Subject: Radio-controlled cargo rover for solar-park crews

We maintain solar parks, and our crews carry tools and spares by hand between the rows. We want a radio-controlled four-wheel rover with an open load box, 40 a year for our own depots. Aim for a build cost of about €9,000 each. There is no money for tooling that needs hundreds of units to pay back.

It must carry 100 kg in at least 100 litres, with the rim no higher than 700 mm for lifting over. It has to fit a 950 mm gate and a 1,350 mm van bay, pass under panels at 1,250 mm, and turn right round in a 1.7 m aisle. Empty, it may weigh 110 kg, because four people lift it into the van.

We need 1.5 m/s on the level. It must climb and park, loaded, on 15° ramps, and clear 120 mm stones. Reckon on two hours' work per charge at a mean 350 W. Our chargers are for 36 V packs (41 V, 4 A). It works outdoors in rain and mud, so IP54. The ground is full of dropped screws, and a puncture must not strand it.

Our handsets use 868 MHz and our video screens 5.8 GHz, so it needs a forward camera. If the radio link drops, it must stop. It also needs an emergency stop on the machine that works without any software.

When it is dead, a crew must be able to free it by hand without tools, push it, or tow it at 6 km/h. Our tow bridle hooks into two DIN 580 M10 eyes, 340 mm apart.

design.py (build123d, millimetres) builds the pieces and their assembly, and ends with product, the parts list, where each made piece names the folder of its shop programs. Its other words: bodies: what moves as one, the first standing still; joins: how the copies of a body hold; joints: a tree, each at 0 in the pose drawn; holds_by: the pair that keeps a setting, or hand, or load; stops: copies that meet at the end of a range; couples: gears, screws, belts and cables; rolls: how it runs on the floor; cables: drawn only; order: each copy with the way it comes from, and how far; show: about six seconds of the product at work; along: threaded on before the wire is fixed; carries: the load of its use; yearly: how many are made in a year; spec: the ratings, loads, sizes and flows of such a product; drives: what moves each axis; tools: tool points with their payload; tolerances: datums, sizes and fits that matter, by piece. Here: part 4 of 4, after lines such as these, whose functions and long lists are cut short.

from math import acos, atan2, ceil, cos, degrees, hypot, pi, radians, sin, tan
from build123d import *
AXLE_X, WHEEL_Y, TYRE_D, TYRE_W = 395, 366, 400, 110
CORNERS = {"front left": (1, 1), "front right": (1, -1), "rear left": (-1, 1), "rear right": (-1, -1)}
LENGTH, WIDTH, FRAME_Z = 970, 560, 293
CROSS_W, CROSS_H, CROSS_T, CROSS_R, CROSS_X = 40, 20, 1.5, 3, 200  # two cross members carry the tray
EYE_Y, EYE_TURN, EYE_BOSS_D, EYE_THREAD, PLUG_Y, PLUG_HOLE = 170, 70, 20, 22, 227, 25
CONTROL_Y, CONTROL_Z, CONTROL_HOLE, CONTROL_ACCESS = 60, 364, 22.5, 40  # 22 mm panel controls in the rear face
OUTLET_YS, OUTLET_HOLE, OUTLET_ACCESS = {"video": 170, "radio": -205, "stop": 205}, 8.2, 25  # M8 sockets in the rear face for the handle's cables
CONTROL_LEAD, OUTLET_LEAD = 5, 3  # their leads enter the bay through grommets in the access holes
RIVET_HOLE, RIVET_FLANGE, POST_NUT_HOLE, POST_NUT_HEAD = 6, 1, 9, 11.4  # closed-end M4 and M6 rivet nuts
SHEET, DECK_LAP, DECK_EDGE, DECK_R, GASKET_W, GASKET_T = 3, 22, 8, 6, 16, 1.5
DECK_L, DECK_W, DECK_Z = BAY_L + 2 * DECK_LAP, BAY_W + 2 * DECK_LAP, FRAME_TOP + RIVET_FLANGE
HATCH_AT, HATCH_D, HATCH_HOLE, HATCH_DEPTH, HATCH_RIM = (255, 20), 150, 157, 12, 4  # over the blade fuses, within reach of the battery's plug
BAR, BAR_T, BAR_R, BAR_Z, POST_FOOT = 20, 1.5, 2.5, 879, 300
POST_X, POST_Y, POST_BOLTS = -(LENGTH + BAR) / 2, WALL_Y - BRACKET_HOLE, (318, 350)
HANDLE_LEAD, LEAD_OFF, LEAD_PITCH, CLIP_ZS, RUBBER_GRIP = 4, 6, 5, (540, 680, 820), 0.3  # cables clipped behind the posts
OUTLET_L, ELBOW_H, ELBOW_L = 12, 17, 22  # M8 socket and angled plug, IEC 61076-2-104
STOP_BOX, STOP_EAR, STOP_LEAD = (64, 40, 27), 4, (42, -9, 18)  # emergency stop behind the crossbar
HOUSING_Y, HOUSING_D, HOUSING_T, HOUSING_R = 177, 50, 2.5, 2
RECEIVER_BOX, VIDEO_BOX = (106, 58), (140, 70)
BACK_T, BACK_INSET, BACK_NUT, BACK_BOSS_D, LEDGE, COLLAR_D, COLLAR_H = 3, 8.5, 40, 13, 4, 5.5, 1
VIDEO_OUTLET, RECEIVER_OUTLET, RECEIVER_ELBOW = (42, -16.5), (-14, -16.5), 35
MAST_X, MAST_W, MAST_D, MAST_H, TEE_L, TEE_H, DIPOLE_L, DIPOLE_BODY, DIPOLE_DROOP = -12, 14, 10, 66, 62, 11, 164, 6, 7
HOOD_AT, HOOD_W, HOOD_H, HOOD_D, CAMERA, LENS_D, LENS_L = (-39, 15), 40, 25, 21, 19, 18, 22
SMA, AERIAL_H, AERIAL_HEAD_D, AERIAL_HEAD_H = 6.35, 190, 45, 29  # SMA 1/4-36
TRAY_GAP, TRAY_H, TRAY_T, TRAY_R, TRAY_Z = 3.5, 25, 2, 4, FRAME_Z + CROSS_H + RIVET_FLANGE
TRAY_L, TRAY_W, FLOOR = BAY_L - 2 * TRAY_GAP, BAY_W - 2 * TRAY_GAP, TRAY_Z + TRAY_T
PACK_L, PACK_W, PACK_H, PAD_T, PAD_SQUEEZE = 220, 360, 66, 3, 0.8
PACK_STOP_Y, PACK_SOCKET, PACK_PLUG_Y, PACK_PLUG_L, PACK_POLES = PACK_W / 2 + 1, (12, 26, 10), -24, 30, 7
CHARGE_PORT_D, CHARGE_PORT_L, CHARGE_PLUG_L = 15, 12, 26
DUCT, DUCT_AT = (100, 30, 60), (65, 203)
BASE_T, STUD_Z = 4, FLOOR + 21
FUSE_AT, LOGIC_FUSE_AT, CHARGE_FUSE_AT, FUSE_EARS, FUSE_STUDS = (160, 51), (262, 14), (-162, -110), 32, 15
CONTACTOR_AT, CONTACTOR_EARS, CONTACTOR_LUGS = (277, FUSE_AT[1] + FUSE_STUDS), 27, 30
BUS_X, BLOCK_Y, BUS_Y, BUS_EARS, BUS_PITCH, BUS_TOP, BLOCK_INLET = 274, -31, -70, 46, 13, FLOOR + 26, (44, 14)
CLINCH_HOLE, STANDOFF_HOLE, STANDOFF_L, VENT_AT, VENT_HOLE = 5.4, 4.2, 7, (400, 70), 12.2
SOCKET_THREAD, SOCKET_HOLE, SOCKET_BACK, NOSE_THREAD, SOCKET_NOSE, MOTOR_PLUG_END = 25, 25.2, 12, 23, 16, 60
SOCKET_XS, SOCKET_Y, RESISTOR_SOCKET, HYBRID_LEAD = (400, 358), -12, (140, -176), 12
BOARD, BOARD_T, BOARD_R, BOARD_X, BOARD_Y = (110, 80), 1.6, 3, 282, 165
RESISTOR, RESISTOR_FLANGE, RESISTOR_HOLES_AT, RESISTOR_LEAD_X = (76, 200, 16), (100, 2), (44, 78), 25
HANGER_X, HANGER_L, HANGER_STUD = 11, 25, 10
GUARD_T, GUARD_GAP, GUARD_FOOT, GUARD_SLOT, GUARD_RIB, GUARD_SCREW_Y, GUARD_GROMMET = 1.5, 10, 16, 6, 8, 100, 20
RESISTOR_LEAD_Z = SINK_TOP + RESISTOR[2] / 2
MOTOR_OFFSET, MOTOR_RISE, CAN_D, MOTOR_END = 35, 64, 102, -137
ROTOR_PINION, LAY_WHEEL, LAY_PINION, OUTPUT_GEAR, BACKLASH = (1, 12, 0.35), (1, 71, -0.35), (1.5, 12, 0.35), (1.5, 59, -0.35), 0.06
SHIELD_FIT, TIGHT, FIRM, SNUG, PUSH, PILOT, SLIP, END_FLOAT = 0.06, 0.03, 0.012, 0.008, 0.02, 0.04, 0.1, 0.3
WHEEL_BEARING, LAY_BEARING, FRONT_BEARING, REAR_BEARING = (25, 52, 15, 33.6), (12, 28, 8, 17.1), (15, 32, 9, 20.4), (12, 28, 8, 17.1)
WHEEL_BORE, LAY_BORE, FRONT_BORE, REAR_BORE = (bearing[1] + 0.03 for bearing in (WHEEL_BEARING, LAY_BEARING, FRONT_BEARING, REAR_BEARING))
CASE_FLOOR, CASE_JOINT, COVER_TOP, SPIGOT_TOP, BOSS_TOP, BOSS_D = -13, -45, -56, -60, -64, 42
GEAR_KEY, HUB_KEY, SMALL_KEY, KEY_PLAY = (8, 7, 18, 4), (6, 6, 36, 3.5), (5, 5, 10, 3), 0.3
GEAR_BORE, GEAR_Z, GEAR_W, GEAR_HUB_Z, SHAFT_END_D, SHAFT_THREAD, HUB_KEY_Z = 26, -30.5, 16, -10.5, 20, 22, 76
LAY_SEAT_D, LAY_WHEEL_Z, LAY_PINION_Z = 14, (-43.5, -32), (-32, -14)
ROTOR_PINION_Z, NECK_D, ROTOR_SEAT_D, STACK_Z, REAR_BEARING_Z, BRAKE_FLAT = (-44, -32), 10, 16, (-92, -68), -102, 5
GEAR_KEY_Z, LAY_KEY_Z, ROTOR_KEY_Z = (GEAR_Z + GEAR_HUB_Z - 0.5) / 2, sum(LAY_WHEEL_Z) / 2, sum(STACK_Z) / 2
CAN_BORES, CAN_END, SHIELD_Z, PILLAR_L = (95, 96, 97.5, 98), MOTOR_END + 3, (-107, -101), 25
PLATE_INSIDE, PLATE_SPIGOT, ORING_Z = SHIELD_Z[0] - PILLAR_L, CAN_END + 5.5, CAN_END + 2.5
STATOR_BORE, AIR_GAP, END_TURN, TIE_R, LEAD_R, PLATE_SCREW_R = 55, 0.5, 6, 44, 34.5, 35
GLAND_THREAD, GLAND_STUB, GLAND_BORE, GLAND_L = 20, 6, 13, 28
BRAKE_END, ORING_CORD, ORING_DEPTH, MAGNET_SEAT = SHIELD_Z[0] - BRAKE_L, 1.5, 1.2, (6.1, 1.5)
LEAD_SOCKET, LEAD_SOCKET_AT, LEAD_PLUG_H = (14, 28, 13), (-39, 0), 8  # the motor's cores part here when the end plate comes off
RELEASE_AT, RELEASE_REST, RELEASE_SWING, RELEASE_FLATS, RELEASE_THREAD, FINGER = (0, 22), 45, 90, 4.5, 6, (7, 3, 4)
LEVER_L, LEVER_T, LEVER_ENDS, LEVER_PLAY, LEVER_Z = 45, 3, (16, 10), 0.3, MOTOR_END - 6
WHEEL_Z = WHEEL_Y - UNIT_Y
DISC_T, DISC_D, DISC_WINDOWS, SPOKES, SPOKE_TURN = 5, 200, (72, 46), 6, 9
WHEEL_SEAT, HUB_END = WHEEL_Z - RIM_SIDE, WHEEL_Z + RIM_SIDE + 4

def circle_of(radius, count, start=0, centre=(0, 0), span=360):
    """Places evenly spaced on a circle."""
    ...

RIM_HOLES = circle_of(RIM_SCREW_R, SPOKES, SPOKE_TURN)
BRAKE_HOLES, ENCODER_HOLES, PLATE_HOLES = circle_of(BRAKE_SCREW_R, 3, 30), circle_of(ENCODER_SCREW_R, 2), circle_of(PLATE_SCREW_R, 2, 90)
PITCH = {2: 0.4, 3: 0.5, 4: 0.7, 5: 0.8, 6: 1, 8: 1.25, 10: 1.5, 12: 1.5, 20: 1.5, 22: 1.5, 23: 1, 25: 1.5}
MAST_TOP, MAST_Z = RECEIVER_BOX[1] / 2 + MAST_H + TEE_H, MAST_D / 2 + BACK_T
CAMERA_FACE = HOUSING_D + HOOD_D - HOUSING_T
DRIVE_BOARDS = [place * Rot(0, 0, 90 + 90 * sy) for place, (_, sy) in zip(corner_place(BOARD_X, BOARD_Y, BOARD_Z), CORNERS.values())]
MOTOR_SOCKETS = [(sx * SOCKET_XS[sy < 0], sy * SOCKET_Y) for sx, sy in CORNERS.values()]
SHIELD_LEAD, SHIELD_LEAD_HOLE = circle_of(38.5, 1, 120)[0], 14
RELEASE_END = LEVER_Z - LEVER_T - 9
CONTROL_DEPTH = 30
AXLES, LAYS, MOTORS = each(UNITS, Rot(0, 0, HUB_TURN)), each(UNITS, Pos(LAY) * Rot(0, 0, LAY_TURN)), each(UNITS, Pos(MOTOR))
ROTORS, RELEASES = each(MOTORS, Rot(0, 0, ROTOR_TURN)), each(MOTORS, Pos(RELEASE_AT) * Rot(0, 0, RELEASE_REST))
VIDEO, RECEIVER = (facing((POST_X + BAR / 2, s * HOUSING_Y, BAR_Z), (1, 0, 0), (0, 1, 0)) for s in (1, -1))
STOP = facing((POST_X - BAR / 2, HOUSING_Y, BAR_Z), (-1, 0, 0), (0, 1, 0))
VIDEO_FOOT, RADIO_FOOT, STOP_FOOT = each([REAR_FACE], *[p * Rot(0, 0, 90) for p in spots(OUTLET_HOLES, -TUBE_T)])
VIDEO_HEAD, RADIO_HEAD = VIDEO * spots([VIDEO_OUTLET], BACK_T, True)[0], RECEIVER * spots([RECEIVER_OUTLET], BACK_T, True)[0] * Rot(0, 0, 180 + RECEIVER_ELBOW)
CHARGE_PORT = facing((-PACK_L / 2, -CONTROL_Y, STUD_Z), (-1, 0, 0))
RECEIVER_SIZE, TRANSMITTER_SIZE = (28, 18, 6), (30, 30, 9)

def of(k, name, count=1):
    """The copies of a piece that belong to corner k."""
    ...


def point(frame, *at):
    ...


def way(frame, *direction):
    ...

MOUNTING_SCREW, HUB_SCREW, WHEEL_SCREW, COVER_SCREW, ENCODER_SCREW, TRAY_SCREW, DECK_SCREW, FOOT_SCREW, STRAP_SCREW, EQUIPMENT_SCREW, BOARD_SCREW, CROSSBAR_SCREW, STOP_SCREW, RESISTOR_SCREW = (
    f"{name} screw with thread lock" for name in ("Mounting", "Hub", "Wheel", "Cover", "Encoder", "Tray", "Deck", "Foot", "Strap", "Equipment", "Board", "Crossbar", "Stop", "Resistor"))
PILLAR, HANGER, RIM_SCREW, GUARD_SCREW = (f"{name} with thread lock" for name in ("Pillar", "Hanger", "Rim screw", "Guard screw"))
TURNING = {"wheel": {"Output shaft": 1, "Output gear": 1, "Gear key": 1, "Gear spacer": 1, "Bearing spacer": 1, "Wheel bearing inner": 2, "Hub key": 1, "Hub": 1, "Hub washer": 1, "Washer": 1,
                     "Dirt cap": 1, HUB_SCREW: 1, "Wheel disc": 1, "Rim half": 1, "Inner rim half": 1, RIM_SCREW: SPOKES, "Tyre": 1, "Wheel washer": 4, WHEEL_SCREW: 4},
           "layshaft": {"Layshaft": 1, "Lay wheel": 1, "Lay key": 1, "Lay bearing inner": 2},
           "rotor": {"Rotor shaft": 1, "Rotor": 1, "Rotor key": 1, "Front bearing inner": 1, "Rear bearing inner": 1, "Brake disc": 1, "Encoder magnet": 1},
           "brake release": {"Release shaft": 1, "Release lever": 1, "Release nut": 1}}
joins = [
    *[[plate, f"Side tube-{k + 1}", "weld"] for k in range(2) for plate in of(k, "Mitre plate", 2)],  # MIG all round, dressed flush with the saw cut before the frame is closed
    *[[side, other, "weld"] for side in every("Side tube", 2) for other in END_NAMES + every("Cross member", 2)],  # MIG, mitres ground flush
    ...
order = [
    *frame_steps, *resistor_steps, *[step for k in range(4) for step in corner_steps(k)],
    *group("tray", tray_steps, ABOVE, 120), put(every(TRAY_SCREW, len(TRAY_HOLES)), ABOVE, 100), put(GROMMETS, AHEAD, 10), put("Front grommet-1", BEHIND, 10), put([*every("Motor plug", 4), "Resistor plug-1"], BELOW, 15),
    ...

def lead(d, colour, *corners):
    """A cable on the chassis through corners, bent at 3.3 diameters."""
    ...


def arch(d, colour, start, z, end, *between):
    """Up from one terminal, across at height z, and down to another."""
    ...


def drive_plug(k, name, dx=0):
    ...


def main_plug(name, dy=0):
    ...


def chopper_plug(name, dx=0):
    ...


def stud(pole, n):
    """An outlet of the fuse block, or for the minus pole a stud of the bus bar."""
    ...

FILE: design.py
def inner_cores(k):
    """The jacket ends in the gland. Three phases and the bundle of eleven thin cores make a service loop round the brake to the lead plug, and go on from its socket."""
    core = lambda d, colour, *corners: lead(d, colour, *[point(MOTORS[k], *c) for c in corners])
    (x, _), end, back, coils, (u, v) = LEAD_SOCKET_AT, LEAD_SOCKET[1] / 2, SHIELD_Z[0], STACK_Z[0] - END_TURN, SHIELD_LEAD
    half, cores = CORE_PITCH / 2, []
    for out, tier, colour in ((1, -1, "yellow"), (-1, -1, "green"), (1, 1, "blue"), (-1, 1, "grey")):
        thin, start, loop, plug = colour == "grey", (LEAD_R + out * half, tier * half), back - 12 + tier * half, back - LEAD_SOCKET[2] - LEAD_PLUG_H / 2 + tier * half
        turns = [(*place, loop) for place in circle_of(LOOP_R + out * half, 4, -30, span=-120)]
        cores.append(core(BUNDLE if thin else PHASE, colour, (*start, MOTOR_END), (*start, loop), *turns, (x - out * half, -end - 6 - out, plug), (x - out * half, 1.5 - end, plug)))
        hole, level = (u + (tier - out) * half * cos(pi / 4), v + (tier + out) * half * cos(pi / 4)), back - 9.5 - tier * half
        cores.append(core(HALL_LEAD if thin else PHASE, colour, (x - out * half, end, level), (x - out * half, end + 8.5 + out / 2, level), (*hole, level), (*hole, coils)))
    return [*cores, core(SMALL_LEAD, "black", (x + 5, -end, back - 2), (x + 5, -end - 8, back - 2), (-20.5, -end - 8, back - 2)),
            core(SMALL_LEAD, "grey", (x + 5, -end, back - 5), (x + 5, -end - 4, back - 5), (-25.5, -26, back - 5), (-25.5, -26, BRAKE_END - 2.5), (-10, -10, BRAKE_END - 2.5))]


def motor_cables(k, sx, sy):
    """The hybrid cable with its drip loop, and the leads from its socket and from the bars to the drive board."""
    mouth, inlet = point(MOTORS[k], LEAD_R, 0, MOTOR_END), Vector(*MOTOR_SOCKETS[k], TRAY_Z + SOCKET_BACK)
    socket, top = point(DRIVE_BOARDS[k], 0, BOARD[1] / 2 + 2, BOARD_T + 3), LANE_Z + 11
    phase = [inlet, Vector(inlet.X, inlet.Y, top), Vector(socket.X, sy * 104, top), Vector(socket.X, sy * 104, socket.Z)]
    return [
        lead(HYBRID_LEAD, "black", mouth, (mouth.X, sy * DROP_YS[0], mouth.Z), ((mouth.X + inlet.X) / 2, sy * DROP_YS[1], LOOP_Z), (inlet.X, inlet.Y, LOOP_Z), (inlet.X, inlet.Y, TRAY_Z - MOTOR_PLUG_END)),
        *[lead(PHASE, colour, *[p + Vector(sx, sy) * n * PHASE for p in phase], socket + Vector(sx * n * PHASE, 0)) for n, colour in ((-1, "yellow"), (0, "green"), (1, "blue"))],
        arch(BUNDLE, "grey", inlet + Vector(6 * sx, -3 * sy), top + 5, drive_plug(k, "sensors")), arch(SMALL_LEAD, "blue", inlet + Vector(2 * sx, -6 * sy), top + 9, drive_plug(k, "brake")),
        *[arch(PHASE, colour, stud(pole, 4 - k), LANE_Z + 2 * pole, drive_plug(k, "supply", 3.6 * pole), *lane(sy, pole > 0)[:2 * (sx < 0)]) for pole, colour in POLES]]


def lane(side, n):
    """The nth way through the ducts beside the battery, from the front to the rear."""
    return [(s * LANE_X, side * (DUCT_AT[1] - 10 + 4 * n)) for s in (1, -1)]


def level_run(d, colour, start, end, *between):
    """Level from a terminal at the side of a part, and down to a plug."""
    return lead(d, colour, start, *[(x, y, tuple(start)[2]) for x, y in (*between, (end.X, end.Y))], end)


def elbow(socket, reach=ELBOW_L):
    """A point on the line along which a cable leaves its angled plug."""
    return point(socket, reach, 0, OUTLET_L + ELBOW_H)


def handle_cable(foot, y, rise, *head):
    """From a socket in the rear face over to a post, and up through its clips."""
    return lead(HANDLE_LEAD, "black", elbow(foot), elbow(foot, rise), (LEAD_X, y, CONTROL_Z + rise + abs(y - foot.position.Y)), *head)


def fuse_terminal(side):
    return Vector(FUSE_AT[0], FUSE_AT[1] + side * FUSE_STUDS, BUS_TOP)


def charge_terminal(side):
    return Vector(CHARGE_FUSE_AT[0], CHARGE_FUSE_AT[1] + side * FUSE_STUDS, BUS_TOP)


def logic_terminal(side):
    return Vector(LOGIC_FUSE_AT[0] + side * FUSE_STUDS, LOGIC_FUSE_AT[1], BUS_TOP)


PLUG_H, LANE_X, LANE_Z, CONTROL_X, LEAD_X = BOARD_T + 8, 135, 361, CONTROL_DEPTH - LENGTH / 2, POST_X - BAR / 2 - LEAD_OFF
# Diameters of a 2.5 mm2 and a 4 mm2 core, and of eleven, seven and four thin cores
PHASE, HEAVY, BUNDLE, HALL_LEAD, SMALL_LEAD, CORE_PITCH, LOOP_R = 3.6, 4.4, 4.3, 3.3, 2.4, 4.1, 45
LOOP_Z, RESISTOR_LOOP_Z, DROP_YS = 214, 194, (88, 48)
POLES, STUD_R, PLUG_BACK, TURN_X = ((1, "red"), (-1, "black")), 4.5, PACK_L / 2 + PACK_PLUG_L, 215
LUG_IN, LUG_OUT = (Vector(CONTACTOR_AT[0] + s * CONTACTOR_LUGS, CONTACTOR_AT[1], STUD_Z) for s in (-1, 1))
INLET, RESISTOR_INLET = Vector(BUS_X + BLOCK_INLET[0], BLOCK_Y + BLOCK_INLET[1], STUD_Z), Vector(*RESISTOR_SOCKET, TRAY_Z + SOCKET_BACK)
RESISTOR_END, STOP_END = Vector(CROSS_X + RESISTOR_LEAD_X, -RESISTOR[1] / 2, RESISTOR_LEAD_Z), point(STOP, *STOP_LEAD)
CHARGE_END = point(CHARGE_PORT, 0, 0, CHARGE_PLUG_L)
PLUS_Y, MINUS_Y = (PACK_PLUG_Y + s * PACK_POLES for s in (1, -1))

# Drive rail, 36 V, 60 A lasting and 104 A peak: battery, its plug, 80 A fuse, contactor, fuse block; 10 mm2. Each drive board takes 15 A, 26 A at peak, from a 30 A fuse through two 2.5 mm2 leads.
# Logic rail, 36 V, 2.2 A: 80 A fuse, 5 A fuse, main switch, main board. It gives 12 V, 0.3 A to transmitter and camera, and 5 V, 0.1 A to the receiver, each through an M8 cordset.
# Armed rail, 36 V, 1.8 A: from the logic rail through both stop buttons in series, the braking resistor's 140 C thermostat and the charge socket's contact, which a plugged charger opens.
# It alone feeds the contactor's coil (0.1 A), the precharge,
# and, by a core of the two CAN cables, each drive's brake (0.3 A) and its 12, 5 and 3.3 V. So either button drops the brakes and the gate drivers by wire, whatever the motors or the processors do.
# The main board switches the precharge on and off, behind a PTC, by its third lead to the fuse block. When it falls silent on CAN the drives drop their brakes.
# Each drive board feeds its motor and brake, and reads Hall sensors, encoder (5 V), winding thermistor and release switch, through one 12 mm hybrid cable of 3 x 2.5 and 11 x 0.25 mm2.
# Charge rail, 41 V, 4 A: charge socket, 7.5 A fuse beside the battery, the battery's own port; 0.75 mm2. That port also tells the main board, over CAN, the cells' current, heat and charge limit.
# Braking gives up to 1500 W. The main board pulses the chopper so that the battery takes 15 A at most, and nothing when it is full or cold; from 42 V the chopper also switches on by itself.
# The resistor takes 1020 W at 32 V and 1760 W at 42 V, through a 40 A fuse and 4 mm2 leads. Its heat sink gives off 350 W at 135 C under way, and stores 130 kJ.
# Its 160 C thermostat turns the chopper off, whatever feeds the rail, and so does a pulled plug. The rail then bears 60 V, which is a tow at 10 km/h.
# A cable of several cores is drawn as one lead, and the plugs on the boards are not drawn
cables = [
    lead(6, "red", (PLUG_BACK, PLUS_Y, STUD_Z), (TURN_X, PLUS_Y, STUD_Z), (TURN_X, fuse_terminal(-1).Y, STUD_Z), (FUSE_AT[0] + STUD_R, fuse_terminal(-1).Y, STUD_Z)),
    lead(6, "red", (FUSE_AT[0] + STUD_R, LUG_IN.Y, STUD_Z), LUG_IN),
    lead(6, "red", LUG_OUT, (INLET.X + 22, LUG_OUT.Y, STUD_Z), (INLET.X + 22, INLET.Y, STUD_Z), INLET),
    lead(6, "black", (PLUG_BACK, MINUS_Y, STUD_Z), (PLUG_BACK + 30, MINUS_Y, STUD_Z), (TURN_X - 10, BUS_Y, STUD_Z), (stud(-1, 0)[0] - STUD_R, BUS_Y, STUD_Z)),
    lead(2, "black", (CONTROL_X, -CONTROL_Y, CONTROL_Z - 1.3), (-415, -CONTROL_Y, CONTROL_Z - 1.3), (-380, -CONTROL_Y, STUD_Z), CHARGE_END),
    lead(2, "red", (CONTROL_X, -CONTROL_Y - 1.2, CONTROL_Z + 0.7), (-415, -CONTROL_Y - 1.2, CONTROL_Z + 0.7), (-380, -CONTROL_Y - 4, LANE_Z - 9), charge_terminal(-1) + Vector(0, 0, 10), charge_terminal(-1)),
    lead(2, "red", charge_terminal(1), charge_terminal(1) + Vector(0, 0, 10), (CHARGE_END.X - 14, -CONTROL_Y - 4, BUS_TOP + 10), CHARGE_END + Vector(-14, -4), CHARGE_END + Vector(0, -4)),
    level_run(SMALL_LEAD, "yellow", (CONTROL_X, -CONTROL_Y + 1.2, CONTROL_Z + 0.7), main_plug("interlock"), (-360, -CONTROL_Y + 1.2)),
    lead(3, "green", CHARGE_END + Vector(0, 4), CHARGE_END + Vector(-24, 4), (-190, -30, LANE_Z - 10), (*tuple(main_plug("battery"))[:2], LANE_Z - 10), main_plug("battery")),
    arch(3.6, "red", fuse_terminal(1), LANE_Z - 2, logic_terminal(-1)),
    level_run(2, "red", (CONTROL_X, CONTROL_Y + 1.2, CONTROL_Z), logic_terminal(1), (-415, CONTROL_Y + 1.2), *lane(1, 5)[::-1]),
    level_run(2, "red", (CONTROL_X, CONTROL_Y - 1.2, CONTROL_Z), main_plug("supply", 4), (-350, CONTROL_Y - 1.2)),
    arch(2, "orange", stud(1, 0), LANE_Z + 4, main_plug("supply", -4), *lane(1, 4)),
    arch(2, "black", stud(-1, 0), LANE_Z + 4, main_plug("supply"), *lane(-1, 4)),
    level_run(3, "blue", (CONTACTOR_AT[0] - 14, CONTACTOR_AT[1] + 20, FLOOR + 35), main_plug("coil"), (CONTACTOR_AT[0] - 14, 110), *lane(1, 3)),
    *[arch(HEAVY, colour, stud(pole, 5), LANE_Z + 3 * pole, chopper_plug("supply", 3.6 * pole)) for pole, colour in POLES],
    *[arch(HEAVY, "orange", RESISTOR_INLET + Vector(5, 3 * s), LANE_Z - 9, chopper_plug("resistor", -3.6 * s), (TURN_X, -172 + 3 * s), (300, -172 + 3 * s), (345, -135 + 3 * s)) for s in (1, -1)],
    arch(SMALL_LEAD, "yellow", RESISTOR_INLET + Vector(0, -7), LANE_Z - 9, chopper_plug("thermostat"), (345, -183)),
    arch(3, "yellow", RESISTOR_INLET + Vector(-5, 0), LANE_Z + 4, main_plug("thermostat"), *lane(-1, 5)), arch(3, "white", chopper_plug("command"), LANE_Z - 5, main_plug("chopper"), *lane(-1, 3)),
    lead(HYBRID_LEAD, "black", RESISTOR_END, (RESISTOR_END.X, RESISTOR_INLET.Y, RESISTOR_END.Z), (RESISTOR_END.X, RESISTOR_INLET.Y, RESISTOR_LOOP_Z), (*RESISTOR_SOCKET, RESISTOR_LOOP_Z),
         (*RESISTOR_SOCKET, TRAY_Z - MOTOR_PLUG_END)),
    *[cable for name, side, rear, front in (("bus left", 1, 2, 0), ("bus right", -1, 3, 1)) for cable in (
        arch(3.5, "green", main_plug(name), LANE_Z + 22, drive_plug(rear, "bus in")), arch(3.5, "green", drive_plug(rear, "bus out"), LANE_Z + 4, drive_plug(front, "bus in"), *lane(side, 2)[::-1]))],
    *[level_run(OUTLET_LEAD, "black", point(foot, 0, 0, -4), main_plug(name), (-415, foot.position.Y)) for name, foot in zip(OUTLET_YS, (VIDEO_FOOT, RADIO_FOOT, STOP_FOOT))],
    lead(OUTLET_LEAD, "black", (-CONTROL_X, 0, CONTROL_Z), (420, 0, CONTROL_Z),
         *[(x, y, LANE_Z - 10) for x, y in ((420, DUCT_AT[1] + 10), lane(1, 5)[1], tuple(main_plug("front stop"))[:2])], main_plug("front stop")),
    handle_cable(VIDEO_FOOT, POST_Y, 55, (LEAD_X, POST_Y, elbow(VIDEO_HEAD).Z), elbow(VIDEO_HEAD)),
    handle_cable(RADIO_FOOT, -POST_Y, 35, (LEAD_X, -POST_Y, BAR_Z), elbow(RADIO_HEAD, -RECEIVER_OUTLET[1] / sin(radians(RECEIVER_ELBOW))), elbow(RADIO_HEAD)),
    handle_cable(STOP_FOOT, POST_Y + LEAD_PITCH, 35, (LEAD_X, POST_Y + LEAD_PITCH, CLIP_ZS[-1] + 20), (STOP_END.X, POST_Y + LEAD_PITCH, STOP_END.Z), STOP_END),
    *[lead(3, "black", *[point(frame, *p) for p in ((*outlet, BACK_T + 4), (*outlet, 28), (5, 0, 28), (5, 0, BACK_T + module[2]))])
      for frame, outlet, module in ((VIDEO, VIDEO_OUTLET, TRANSMITTER_SIZE), (RECEIVER, RECEIVER_OUTLET, RECEIVER_SIZE))],
    lead(2, "black", *[point(VIDEO, *p) for p in ((*HOOD_AT, CAMERA_FACE - 16), (*HOOD_AT, 36), (-10, 8, 36), (-10, 8, BACK_T + TRANSMITTER_SIZE[2]))]),
    lead(2, "brown", *[point(VIDEO, *p) for p in ((0, VIDEO_BOX[1] / 2 - HOUSING_T - 6, HOUSING_D / 2), (0, 11, HOUSING_D / 2), (0, 11, BACK_T + TRANSMITTER_SIZE[2]))]),
    lead(1.5, "black", *[point(RECEIVER, MAST_X, y, z) for y, z in ((MAST_TOP - DIPOLE_BODY - 2, MAST_Z), (18, MAST_Z), (RECEIVER_SIZE[1] / 2, BACK_T + 3))]),
    *[cable for k, corner in enumerate(CORNERS.values()) for cable in inner_cores(k) + motor_cables(k, *corner)]]


# The product

BODY_PAINT, STEEL, STRONG_STEEL, ALLOY, SHEET_ALLOY, GEAR_STEEL = "#2c323c paint", "mild steel S235", "structural steel S355", "aluminium 6061-T6", "aluminium 5052-H32", "case-hardening steel 16MnCr5"
BLACK_ANODISED = "#18191b anodised aluminium"


def thread(size, start, end, male=False, pitch=None):
    return {"male": male, "d": size, "pitch": pitch or PITCH[size], "from": start, "to": end}


def threads(size, places, z0, z1, male=False, pitch=None):
    return [thread(size, (x, y, z0), (x, y, z1), male, pitch) for x, y in places]


def made(material, finish, *names):
    return {name: {"folder": name.lower().replace(" ", "_"), "material": material, "finish": finish} for name in names}


def standard(designation, finish, *names):
    return {name: {"bought": designation, "finish": finish} for name in names}


def unit(designation, finish, material, grams, **more):
    return {"bought": designation, "finish": finish, "material": material, "grams": grams, **more}


CENTRE = [(0, 0)]
BARREL = threads(22, CENTRE, 0, -CONTROL_DEPTH, True)
BRAKE, HATCH = "spring-applied brake 36 V 2.5 N m, with detented hand release and lock-out switch", "screw-in hatch 150 with O-ring, IP67"
FRAMELESS = "frameless brushless motor 96x24, 36 V 500 W 2100 rpm"
SOCKET_THREADS = threads(SOCKET_THREAD, CENTRE, 0, -SOCKET_BACK, True) + threads(NOSE_THREAD, CENTRE, 3.5, SOCKET_NOSE, True)
PLUG_THREAD = threads(NOSE_THREAD, CENTRE, 4.5, SOCKET_NOSE)
VIDEO_AERIAL = "5.8 GHz circular antenna with SMA plug"
pieces = {
    **made(STEEL, BODY_PAINT, "Side tube", "Cross member", "Eye boss", "Left post", "Right post", "Crossbar", "Post sleeve", "Screw sleeve"),
    **made(STRONG_STEEL, BODY_PAINT, "Front tube", "Rear tube", "Leg", "Mirrored leg", "Leg foot", "Leg doubler"), **made(SHEET_ALLOY, "black paint", "Video back", "Receiver back"),
    **made(SHEET_ALLOY, BODY_PAINT, "Long wall", "End wall", "Deck"), **made("aluminium 6063-T6", BODY_PAINT, "Deck bearer"), **made(SHEET_ALLOY, "aluminium", "Tray", "Battery strap", "Heat shield", "Resistor guard"),
    **made("ash", "#4b4e4e paint", "Long rail", "End rail"), **made(STRONG_STEEL, "black paint", "Bracket", "Release lever"), **made(STRONG_STEEL, "#f0ede2 paint", "Rim half", "Inner rim half", "Wheel disc"),
    **made("foam", "black foam", "Deck gasket", "Battery pad", "Video gasket", "Receiver gasket"), **made("PA12", "#2e3133 plastic", "Video housing", "Receiver housing"),
    **made(ALLOY, "#18191b paint", "Gear case", "Gear cover", "Motor can"), **made(ALLOY, BLACK_ANODISED, "Dirt cap"), **made(ALLOY, "aluminium", "Motor shield", "End plate", "Bearing spacer"),
    **made(GEAR_STEEL, "steel", "Output gear", "Layshaft", "Lay wheel", "Rotor shaft"), **made("alloy steel 42CrMo4", "steel", "Output shaft"),
    **made("steel C45", "steel", "Gear spacer"), **made("steel C45", "#55575a zinc steel", "Hub"), **made("stainless steel 303", "stainless steel", "Hub washer"),
    **made("FR4", "green", "Drive board", "Main board", "Chopper board"), **made("aluminium 6063-T6", BLACK_ANODISED, "Heat sink"), **made(STRONG_STEEL, BODY_PAINT, "Mitre plate"),
    **standard("ISO7045 M4x12", "zinc steel", "Wall screw", FOOT_SCREW, DECK_SCREW, TRAY_SCREW, RESISTOR_SCREW), **standard("ISO7045 M4x35", "zinc steel", "Post screw"), **standard("ISO7045 M4x30", "zinc steel", STOP_SCREW),
    **standard("ISO7045 M4x8", "zinc steel", STRAP_SCREW, GUARD_SCREW), **standard("ISO7045 M4x10", "zinc steel", EQUIPMENT_SCREW), **standard("ISO7045 M4x25", "zinc steel", CROSSBAR_SCREW),
    **standard("ISO7045 M3x6", "zinc steel", BOARD_SCREW, ENCODER_SCREW), **standard("TAPPING 2.9x9.5", "zinc steel", "Housing screw"), **standard("ISO10511 M4", "zinc steel", "Wall nut"),
    **standard("ISO4017 M6x40", "zinc steel", "Rail bolt"), **standard("ISO7089 M6", "zinc steel", "Rail washer"), **standard("ISO7040 M6", "zinc steel", "Rail nut", "Release nut"),
    **standard("ISO4762 M2x10", "blackened steel", "Camera screw"), **standard("ISO4762 M3x25", "zinc steel", "Brake screw"), **standard("ISO4762 M4x10", "zinc steel", "Plate screw"),
    **standard("ISO4762 M4x60", "zinc steel", "Tie screw"), **standard("ISO4762 M5x50", "zinc steel", COVER_SCREW), **standard("ISO4762 M6x35", "zinc steel", "Handle screw"),
    **standard("ISO4762 M8x20", "zinc steel", MOUNTING_SCREW), **standard("ISO4762 M8x25", "blackened steel", HUB_SCREW), **standard("ISO4762 M8x20", "blackened steel", WHEEL_SCREW),
    **standard("ISO7089 M8", "zinc steel", "Washer", "Mounting washer"), **standard("ISO7089 M8", "blackened steel", "Wheel washer"), **standard("ISO2338 4x12", "steel", "Dowel"), **standard("ORING 95x1.5", "black rubber", "O-ring"),
    **standard("ISO7380 M5x6", "#f0ede2 paint", RIM_SCREW), **standard("ISO4032 M4", "zinc steel", "Resistor nut"),
    **standard("MAGNET 6x3", "nickel", "Encoder magnet"),  # magnetised across its diameter
    **standard("CLINCH M4", "zinc steel", "Clinch nut"), **standard(f"STANDOFF M3x{STANDOFF_L}", "zinc steel", "Standoff"),
    "Motor gland": unit("cable gland M20x1.5 with O-ring, for 8 to 13 mm, IP68", "black plastic", "PA6", 10, threads=threads(GLAND_THREAD, CENTRE, 0, -GLAND_STUB, True)),
    **{f"{name} bearing {ring}": {"bought": f"BEARING {size}"} for name, size in (("Wheel", 6205), ("Lay", 6001), ("Front", 6002), ("Rear", 6001)) for ring in ("inner", "outer")},
    **{name: unit(f"parallel key DIN 6885 A {key[0]}x{key[1]}x{key[2]}", "steel", "steel C45", grams) for name, key, grams in (("Gear key", GEAR_KEY, 7), ("Hub key", HUB_KEY, 10), ("Lay key", SMALL_KEY, 2), ("Rotor key", SMALL_KEY, 2))},
    "Circlip": unit("circlip DIN 472 52x2", "blackened steel", "spring steel", 9, flexible=True),
    "Shaft seal": unit("radial shaft seal with dust lip DIN 3760 AS 32x45x7 NBR", "black rubber", "rubber NBR", 10), "Release seal": unit("radial shaft seal 8x14x4 NBR", "black rubber", "rubber NBR", 1),
    "Stator": unit(f"{FRAMELESS}, stator with Hall sensors and thermistor", "copper", "electrical steel M270-35A", 780),
    "Rotor": unit(f"{FRAMELESS}, magnet rotor", "steel", "steel", 360),
    "Brake": unit(BRAKE, "zinc steel", "steel", 300, threads=threads(3, ENCODER_HOLES, BRAKE_END, BRAKE_END + 6)), "Brake disc": unit(BRAKE, "dark grey", "steel", 35),
    "Release shaft": unit(BRAKE, "stainless steel", "stainless steel 303", 13, threads=threads(RELEASE_THREAD, CENTRE, LEVER_Z, RELEASE_END, True)),
    PILLAR: unit(f"hexagon spacer M4 x {PILLAR_L}, male and female", "zinc steel", "steel", 8, threads=threads(4, CENTRE, 0, -6, True) + threads(4, CENTRE, PILLAR_L, PILLAR_L - 9)),
    HANGER: unit(f"hexagon spacer M4 x {HANGER_L}, male and female, stainless", "stainless steel", "stainless steel 303", 8, threads=threads(4, CENTRE, 0, -HANGER_STUD, True) + threads(4, CENTRE, HANGER_L, HANGER_L - 9)),
    **{f"Lead {half}": unit(f"keyed latching crimp {half}, 3 poles 30 A for 2.5 mm2 and 12 poles 2 A", "white plastic", "PA6", 7) for half in ("socket", "plug")},
    "Encoder": unit("magnetic encoder 1024 ppr 5 V", "black plastic", "PBT-GF30", 6),
    "Tyre": unit("airless tiller tyre 400 x 110 with notched bead, for a 220 mm split rim, Y lugs", "#33312e rubber", "rubber NR", 4000),
    "Eye bolt": unit("eye bolt DIN 580 M10", "zinc steel", "steel", 105, threads=threads(10, CENTRE, 0, -17, True)),
    "Rivet nut": unit("rivet nut M4, flat head, closed end", "zinc steel", "steel", 2, threads=threads(4, CENTRE, RIVET_FLANGE, -11)),
    "Post nut": unit("rivet nut M6, countersunk, closed end", "zinc steel", "steel", 6, threads=threads(6, CENTRE, 0, -18)),
    "Blanking plug": unit("closed grommet for a 25 mm hole in 2 mm, IP67", "#22262b rubber", "rubber EPDM", 2), "Tube cap": unit("ribbed tube cap 20 x 20", "black plastic", "PA6", 3),
    **{f"{name} grommet": unit(f"split grommet for a {hole} mm hole in 2 mm and a {lead} mm lead", "black rubber", "rubber EPDM", grams)
       for name, hole, lead, grams in (("Control", CONTROL_ACCESS, CONTROL_LEAD, 5), ("Outlet", OUTLET_ACCESS, OUTLET_LEAD, 2), ("Front", CONTROL_ACCESS, OUTLET_LEAD, 5))},
    "Cable clip": unit("self-adhesive cable clip for two 4 mm cables", "black plastic", "PA6", 1), "Tray seal": unit("self-adhesive EPDM foam tape 12 x 5", "black foam", "foam", 25),
    "Lead bush": unit("cable bush 12 x 14", "black rubber", "silicone", 0.3),
    "Resistor grommet": unit(f"silicone grommet for a {GUARD_GROMMET} mm hole in {GUARD_T} mm and a {HYBRID_LEAD} mm lead", "black rubber", "silicone", 1),
    "Corner seal": unit("self-adhesive EPDM foam block 20 x 20 x 20", "black foam", "foam", 1),
    "Bonded seal": unit("bonded seal M4, 4.1 x 7.2 x 1, NBR lip", "zinc steel", "steel", 0.2), "Lens sealant": unit("polyurethane adhesive sealant", "black rubber", "rubber PU", 0.3),
    "Wiring duct": unit("self-adhesive slotted wiring duct 30 x 60 with cover", "grey plastic", "PVC", 25),
    **{name: piece for user, poles in (("Motor", "3 poles 30 A and 12 poles 2 A"), ("Resistor", "2 poles 50 A and 4 poles 4 A")) for name, piece in (
        (f"{user} socket", unit(f"keyed M23 hybrid panel socket with O-ring, {poles}, IP67", "black plastic", "PA6-GF30", 26, threads=SOCKET_THREADS)),
        (f"{user} plug", unit(f"keyed M23 hybrid cable plug for 9 to 13 mm, {poles}, IP67", "black plastic", "PA6-GF30", 38, threads=PLUG_THREAD)))},
    **{name: piece for user, poles in (("Handle", 4), ("Stop", 3)) for name, piece in (
        (f"{user} socket", unit(f"keyed M8 panel socket with O-ring, {poles} poles 60 V 4 A, IP67", "nickel", "brass", 5, threads=threads(8, CENTRE, 0, OUTLET_L, True, 1))),
        (f"{user} plug", unit(f"keyed M8 angled cable plug, {poles} poles 60 V 4 A, IP67", "black plastic", "TPU", 6, threads=threads(8, CENTRE, -5.5, 0, False, 1))))},
    "Outlet nut": unit("panel nut M8x1", "nickel", "brass", 1, threads=threads(8, CENTRE, 0, 2.5, False, 1)),
    "Hatch ring": unit(HATCH, "#2c323c plastic", "ASA", 55, threads=threads(HATCH_D, CENTRE, 1, -HATCH_DEPTH, False, 3)),
    "Hatch lid": unit(HATCH, "#2c323c plastic", "ASA", 115, threads=threads(HATCH_D, CENTRE, 1, -HATCH_DEPTH, True, 3)),
    "Braking resistor": unit("flat aluminium-clad braking resistor 1 ohm, low inductance, 400 W on a heat sink and 1800 W for 20 s, with NC thermostats 4 A at 140 and 160 C and silicone lead, IP65", "aluminium", "aluminium", 560),
    "Socket nut": unit("lock nut M25x1.5", "black plastic", "PA6", 3, threads=threads(SOCKET_THREAD, CENTRE, 0, 6)),
    "Vent": unit("membrane vent M12x1.5 IP67", "black plastic", "PA6", 2, threads=threads(12, CENTRE, 0, -10, True)),
    "Vent nut": unit("lock nut M12x1.5", "black plastic", "PA6", 1, threads=threads(12, CENTRE, 0, 4)),
    "Panel nut": unit("panel nut M22x1.5", "black plastic", "PA6", 2, threads=threads(22, CENTRE, 0, 4)),
    "Emergency stop button": unit("latching emergency stop button in a slim box, NC, 60 V 4 A, IP65", "red plastic", "PA6", 90),
    "Front stop button": unit("latching emergency stop button 22 mm, NC, 60 V 4 A, IP65", "red plastic", "PA6", 45, threads=BARREL),
    "Main switch": unit("rotary main switch 22 mm, 60 V 5 A, IP65", "black plastic", "PA6-GF30", 40, threads=BARREL),
    "Charge socket": unit("charge socket with cap 22 mm, 60 V 10 A, with an NC contact 4 A that the plug opens, IP67", "black plastic", "PA6", 30, threads=BARREL),
    "Battery": unit("lithium-ion battery 36 V 25 Ah 900 Wh, 80 A and 120 A for 10 s, 15 A braking, with BMS protection, thermistor, CAN and keyed sockets", "#2a56a8 plastic", "PVC", 5400),
    "Battery plug": unit("keyed battery plug, 2 poles 60 V 90 A", "yellow plastic", "PA6", 20), "Charge plug": unit("keyed battery plug, 2 poles 60 V 10 A and 3 poles for CAN", "black plastic", "PA6", 8),
    "Fuse": unit("bolt-down fuse 58 V 80 A in its holder", "black plastic", "PA6-GF30", 55), "Contactor": unit("DC contactor 100 A, coil 36 V 3.5 W", "black plastic", "PA6-GF30", 190),
    **{f"{name} fuse": unit(f"blade fuse 58 V {amps} A in its holder", "black plastic", "PA6-GF30", 25) for name, amps in (("Logic", 5), ("Charge", 7.5))},
    "Fuse block": unit("fuse block 58 V 100 A with four 30 A and one 3 A mini blade fuse and a slow 40 A cartridge fuse", "black plastic", "PA6-GF30", 125),
    "Bus bar": unit("insulated bus bar 100 A, six M5 studs", "black plastic", "PA6-GF30", 90), "Thermal pad": unit("soft thermal pad 58 x 22 x 5.5, 5 W/mK", "#8fb4cf rubber", "silicone", 17),
    "Video transmitter": unit("5.8 GHz video transmitter 12 V 3 W", "aluminium", "aluminium", 14), "Radio receiver": unit("868 MHz control receiver 5 V 0.5 W", "black plastic", "PC", 4),
    "Camera": unit("video camera 19 mm, 12 V 1 W", "black plastic", "ABS", 12, threads=[thread(2, (s * CAMERA / 2, 0, -8), (s * (CAMERA / 2 - 4), 0, -8)) for s in (1, -1)]),
    "SMA socket": unit("SMA bulkhead socket", "gold", "brass", 4, threads=threads(SMA, CENTRE, 0, 9, True, 0.706)), "SMA nut": unit("SMA nut 1/4-36", "gold", "brass", 0.4, threads=threads(SMA, CENTRE, 0, 2, False, 0.706)),
    "Antenna plug": unit(VIDEO_AERIAL, "gold", "brass", 3, threads=threads(SMA, CENTRE, 4, 9, False, 0.706)), "Video antenna": unit(VIDEO_AERIAL, "black plastic", "ABS", 20),
    "Dipole antenna": unit("868 MHz T dipole antenna", "black plastic", "TPU", 4)}
for name, cut in {"Eye boss": threads(10, CENTRE, 0, -EYE_THREAD), "Output shaft": threads(8, CENTRE, HUB_END - 1, HUB_END - 1 - SHAFT_THREAD), "End plate": threads(GLAND_THREAD, [(LEAD_R, 0)], MOTOR_END, PLATE_INSIDE),
                  "Wheel disc": threads(5, RIM_HOLES, 0, DISC_T)}.items():
    pieces[name]["threads"] = cut

# Spigot, can and shield keep the rotor's two bearings in line
SPIGOT_Z, SHIELD_MID = (SPIGOT_TOP + COVER_TOP) / 2, sum(SHIELD_Z) / 2
tolerances = {
    "Gear cover": {"datums": [(-30, 0, CASE_JOINT), (MOTOR_OFFSET + FRONT_BORE / 2, 0, SPIGOT_Z)], "features": [{"at": (MOTOR_OFFSET + (CAN_BORES[0] - PILOT) / 2, 0, SPIGOT_Z), "size": [-0.02, 0.02], "position": 0.04}]},
    "Motor can": {"datums": [(CAN_D / 2 - 1.5, 0, COVER_TOP), (CAN_BORES[0] / 2, 0, SPIGOT_Z)],
                  "features": [{"at": (CAN_BORES[0] / 2, 0, SPIGOT_Z), "size": "H7"}, {"at": (CAN_BORES[2] / 2, 0, SHIELD_MID), "size": "H7", "position": 0.03}]},
    "Motor shield": {"datums": [(40, 0, SHIELD_Z[1]), ((CAN_BORES[2] + SHIELD_FIT) / 2, 0, SHIELD_MID)],
                     "features": [{"at": ((CAN_BORES[2] + SHIELD_FIT) / 2, 0, SHIELD_MID), "size": "js7"}, {"at": (REAR_BORE / 2, 0, REAR_BEARING_Z + REAR_BEARING[2] / 2), "size": "JS7", "position": 0.03}]}}

SHAFTS = {"wheel": AXLES, "layshaft": LAYS, "rotor": ROTORS}
product = {
    "name": "Four-wheel cargo rover",
    "yearly": 40,
    "pieces": pieces,
    "bodies": {"chassis": ["Side tube-1"], **{f"{corner} {part}": [copy for name, count in names.items() for copy in of(k, name, count)] for k, corner in enumerate(CORNERS) for part, names in TURNING.items()}},
    "joins": joins,
    "joints": [{"name": f"{corner} {part}", "type": "hinge", "on": "chassis", "moves": f"{corner} {part}", "at": point(frames[k], 0, 0, z), "axis": (0, 1, 0)}
               for k, corner in enumerate(CORNERS) for (part, frames), z in zip(SHAFTS.items(), (WHEEL_Z, LAY_PINION_Z[0], ROTOR_KEY_Z))]
              + [{"name": f"{corner} brake release", "type": "hinge", "on": "chassis", "moves": f"{corner} brake release", "at": point(RELEASES[k], 0, 0, BRAKE_END), "axis": way(RELEASES[k], 0, 0, 1),
                  "range": [0, RELEASE_SWING], "holds_by": of(k, "Brake") + of(k, "Release shaft")} for k, corner in enumerate(CORNERS)],
    "stops": [{"joint": f"{corner} brake release", "at": end, "between": of(k, "Release shaft") + of(k, "Brake")} for k, corner in enumerate(CORNERS) for end in (0, RELEASE_SWING)],
    "couples": [{"follows": f"{corner} {fast}", "drive": f"{corner} {slow}", "ratio": -wheel[1] / pinion[1], "between": of(k, small) + of(k, large)} for k, corner in enumerate(CORNERS)
                for fast, slow, pinion, wheel, small, large in (("layshaft", "wheel", LAY_PINION, OUTPUT_GEAR, "Layshaft", "Output gear"), ("rotor", "layshaft", ROTOR_PINION, LAY_WHEEL, "Rotor shaft", "Lay wheel"))],
    # 2.2 N m lasting and 3.85 N m peak at 2100 rpm, through 29.1 to 1 at 94 %. A loaded turn on the spot asks 70 N m times the tyres' friction.
    "drives": [{"joint": f"{corner} wheel", "by": of(k, "Stator") + of(k, "Rotor"), "rated": 60, "peak": 105, "speed": 430, "brake": True} for k, corner in enumerate(CORNERS)],
    "rolls": {"along": (1, 0, 0), "wheels": [[f"{corner} wheel", *of(k, "Tyre")] for k, corner in enumerate(CORNERS)]},
    "tools": [{"on": "Deck-1", "at": (0, 0, DECK_Z + SHEET), "payload_kg": 100}],
    "carries": [{"on": ["Deck-1"], "newtons": 1000}],
    "tolerances": tolerances,
    "cables": cables,
    "order": order,
    "show": [{"move": {"roll": 1260}, "seconds": 2.5}, {"move": {"roll": -400}, "seconds": 2.5}, {"move": {"roll": 0}, "seconds": 1}],
    "spec": {"grams": 83000, "size": [2 * AXLE_X + TYRE_D, 2 * WHEEL_Y + TYRE_W, BAR_Z + VIDEO_BOX[1] / 2 + AERIAL_H], "volts": 36, "watts": 350, "run_hours": 2, "ip": 54, "use": "vehicle, outdoor",
             "loads": [{"joint": f"{corner} wheel", "newton_metres": 105} for corner in CORNERS]},
}
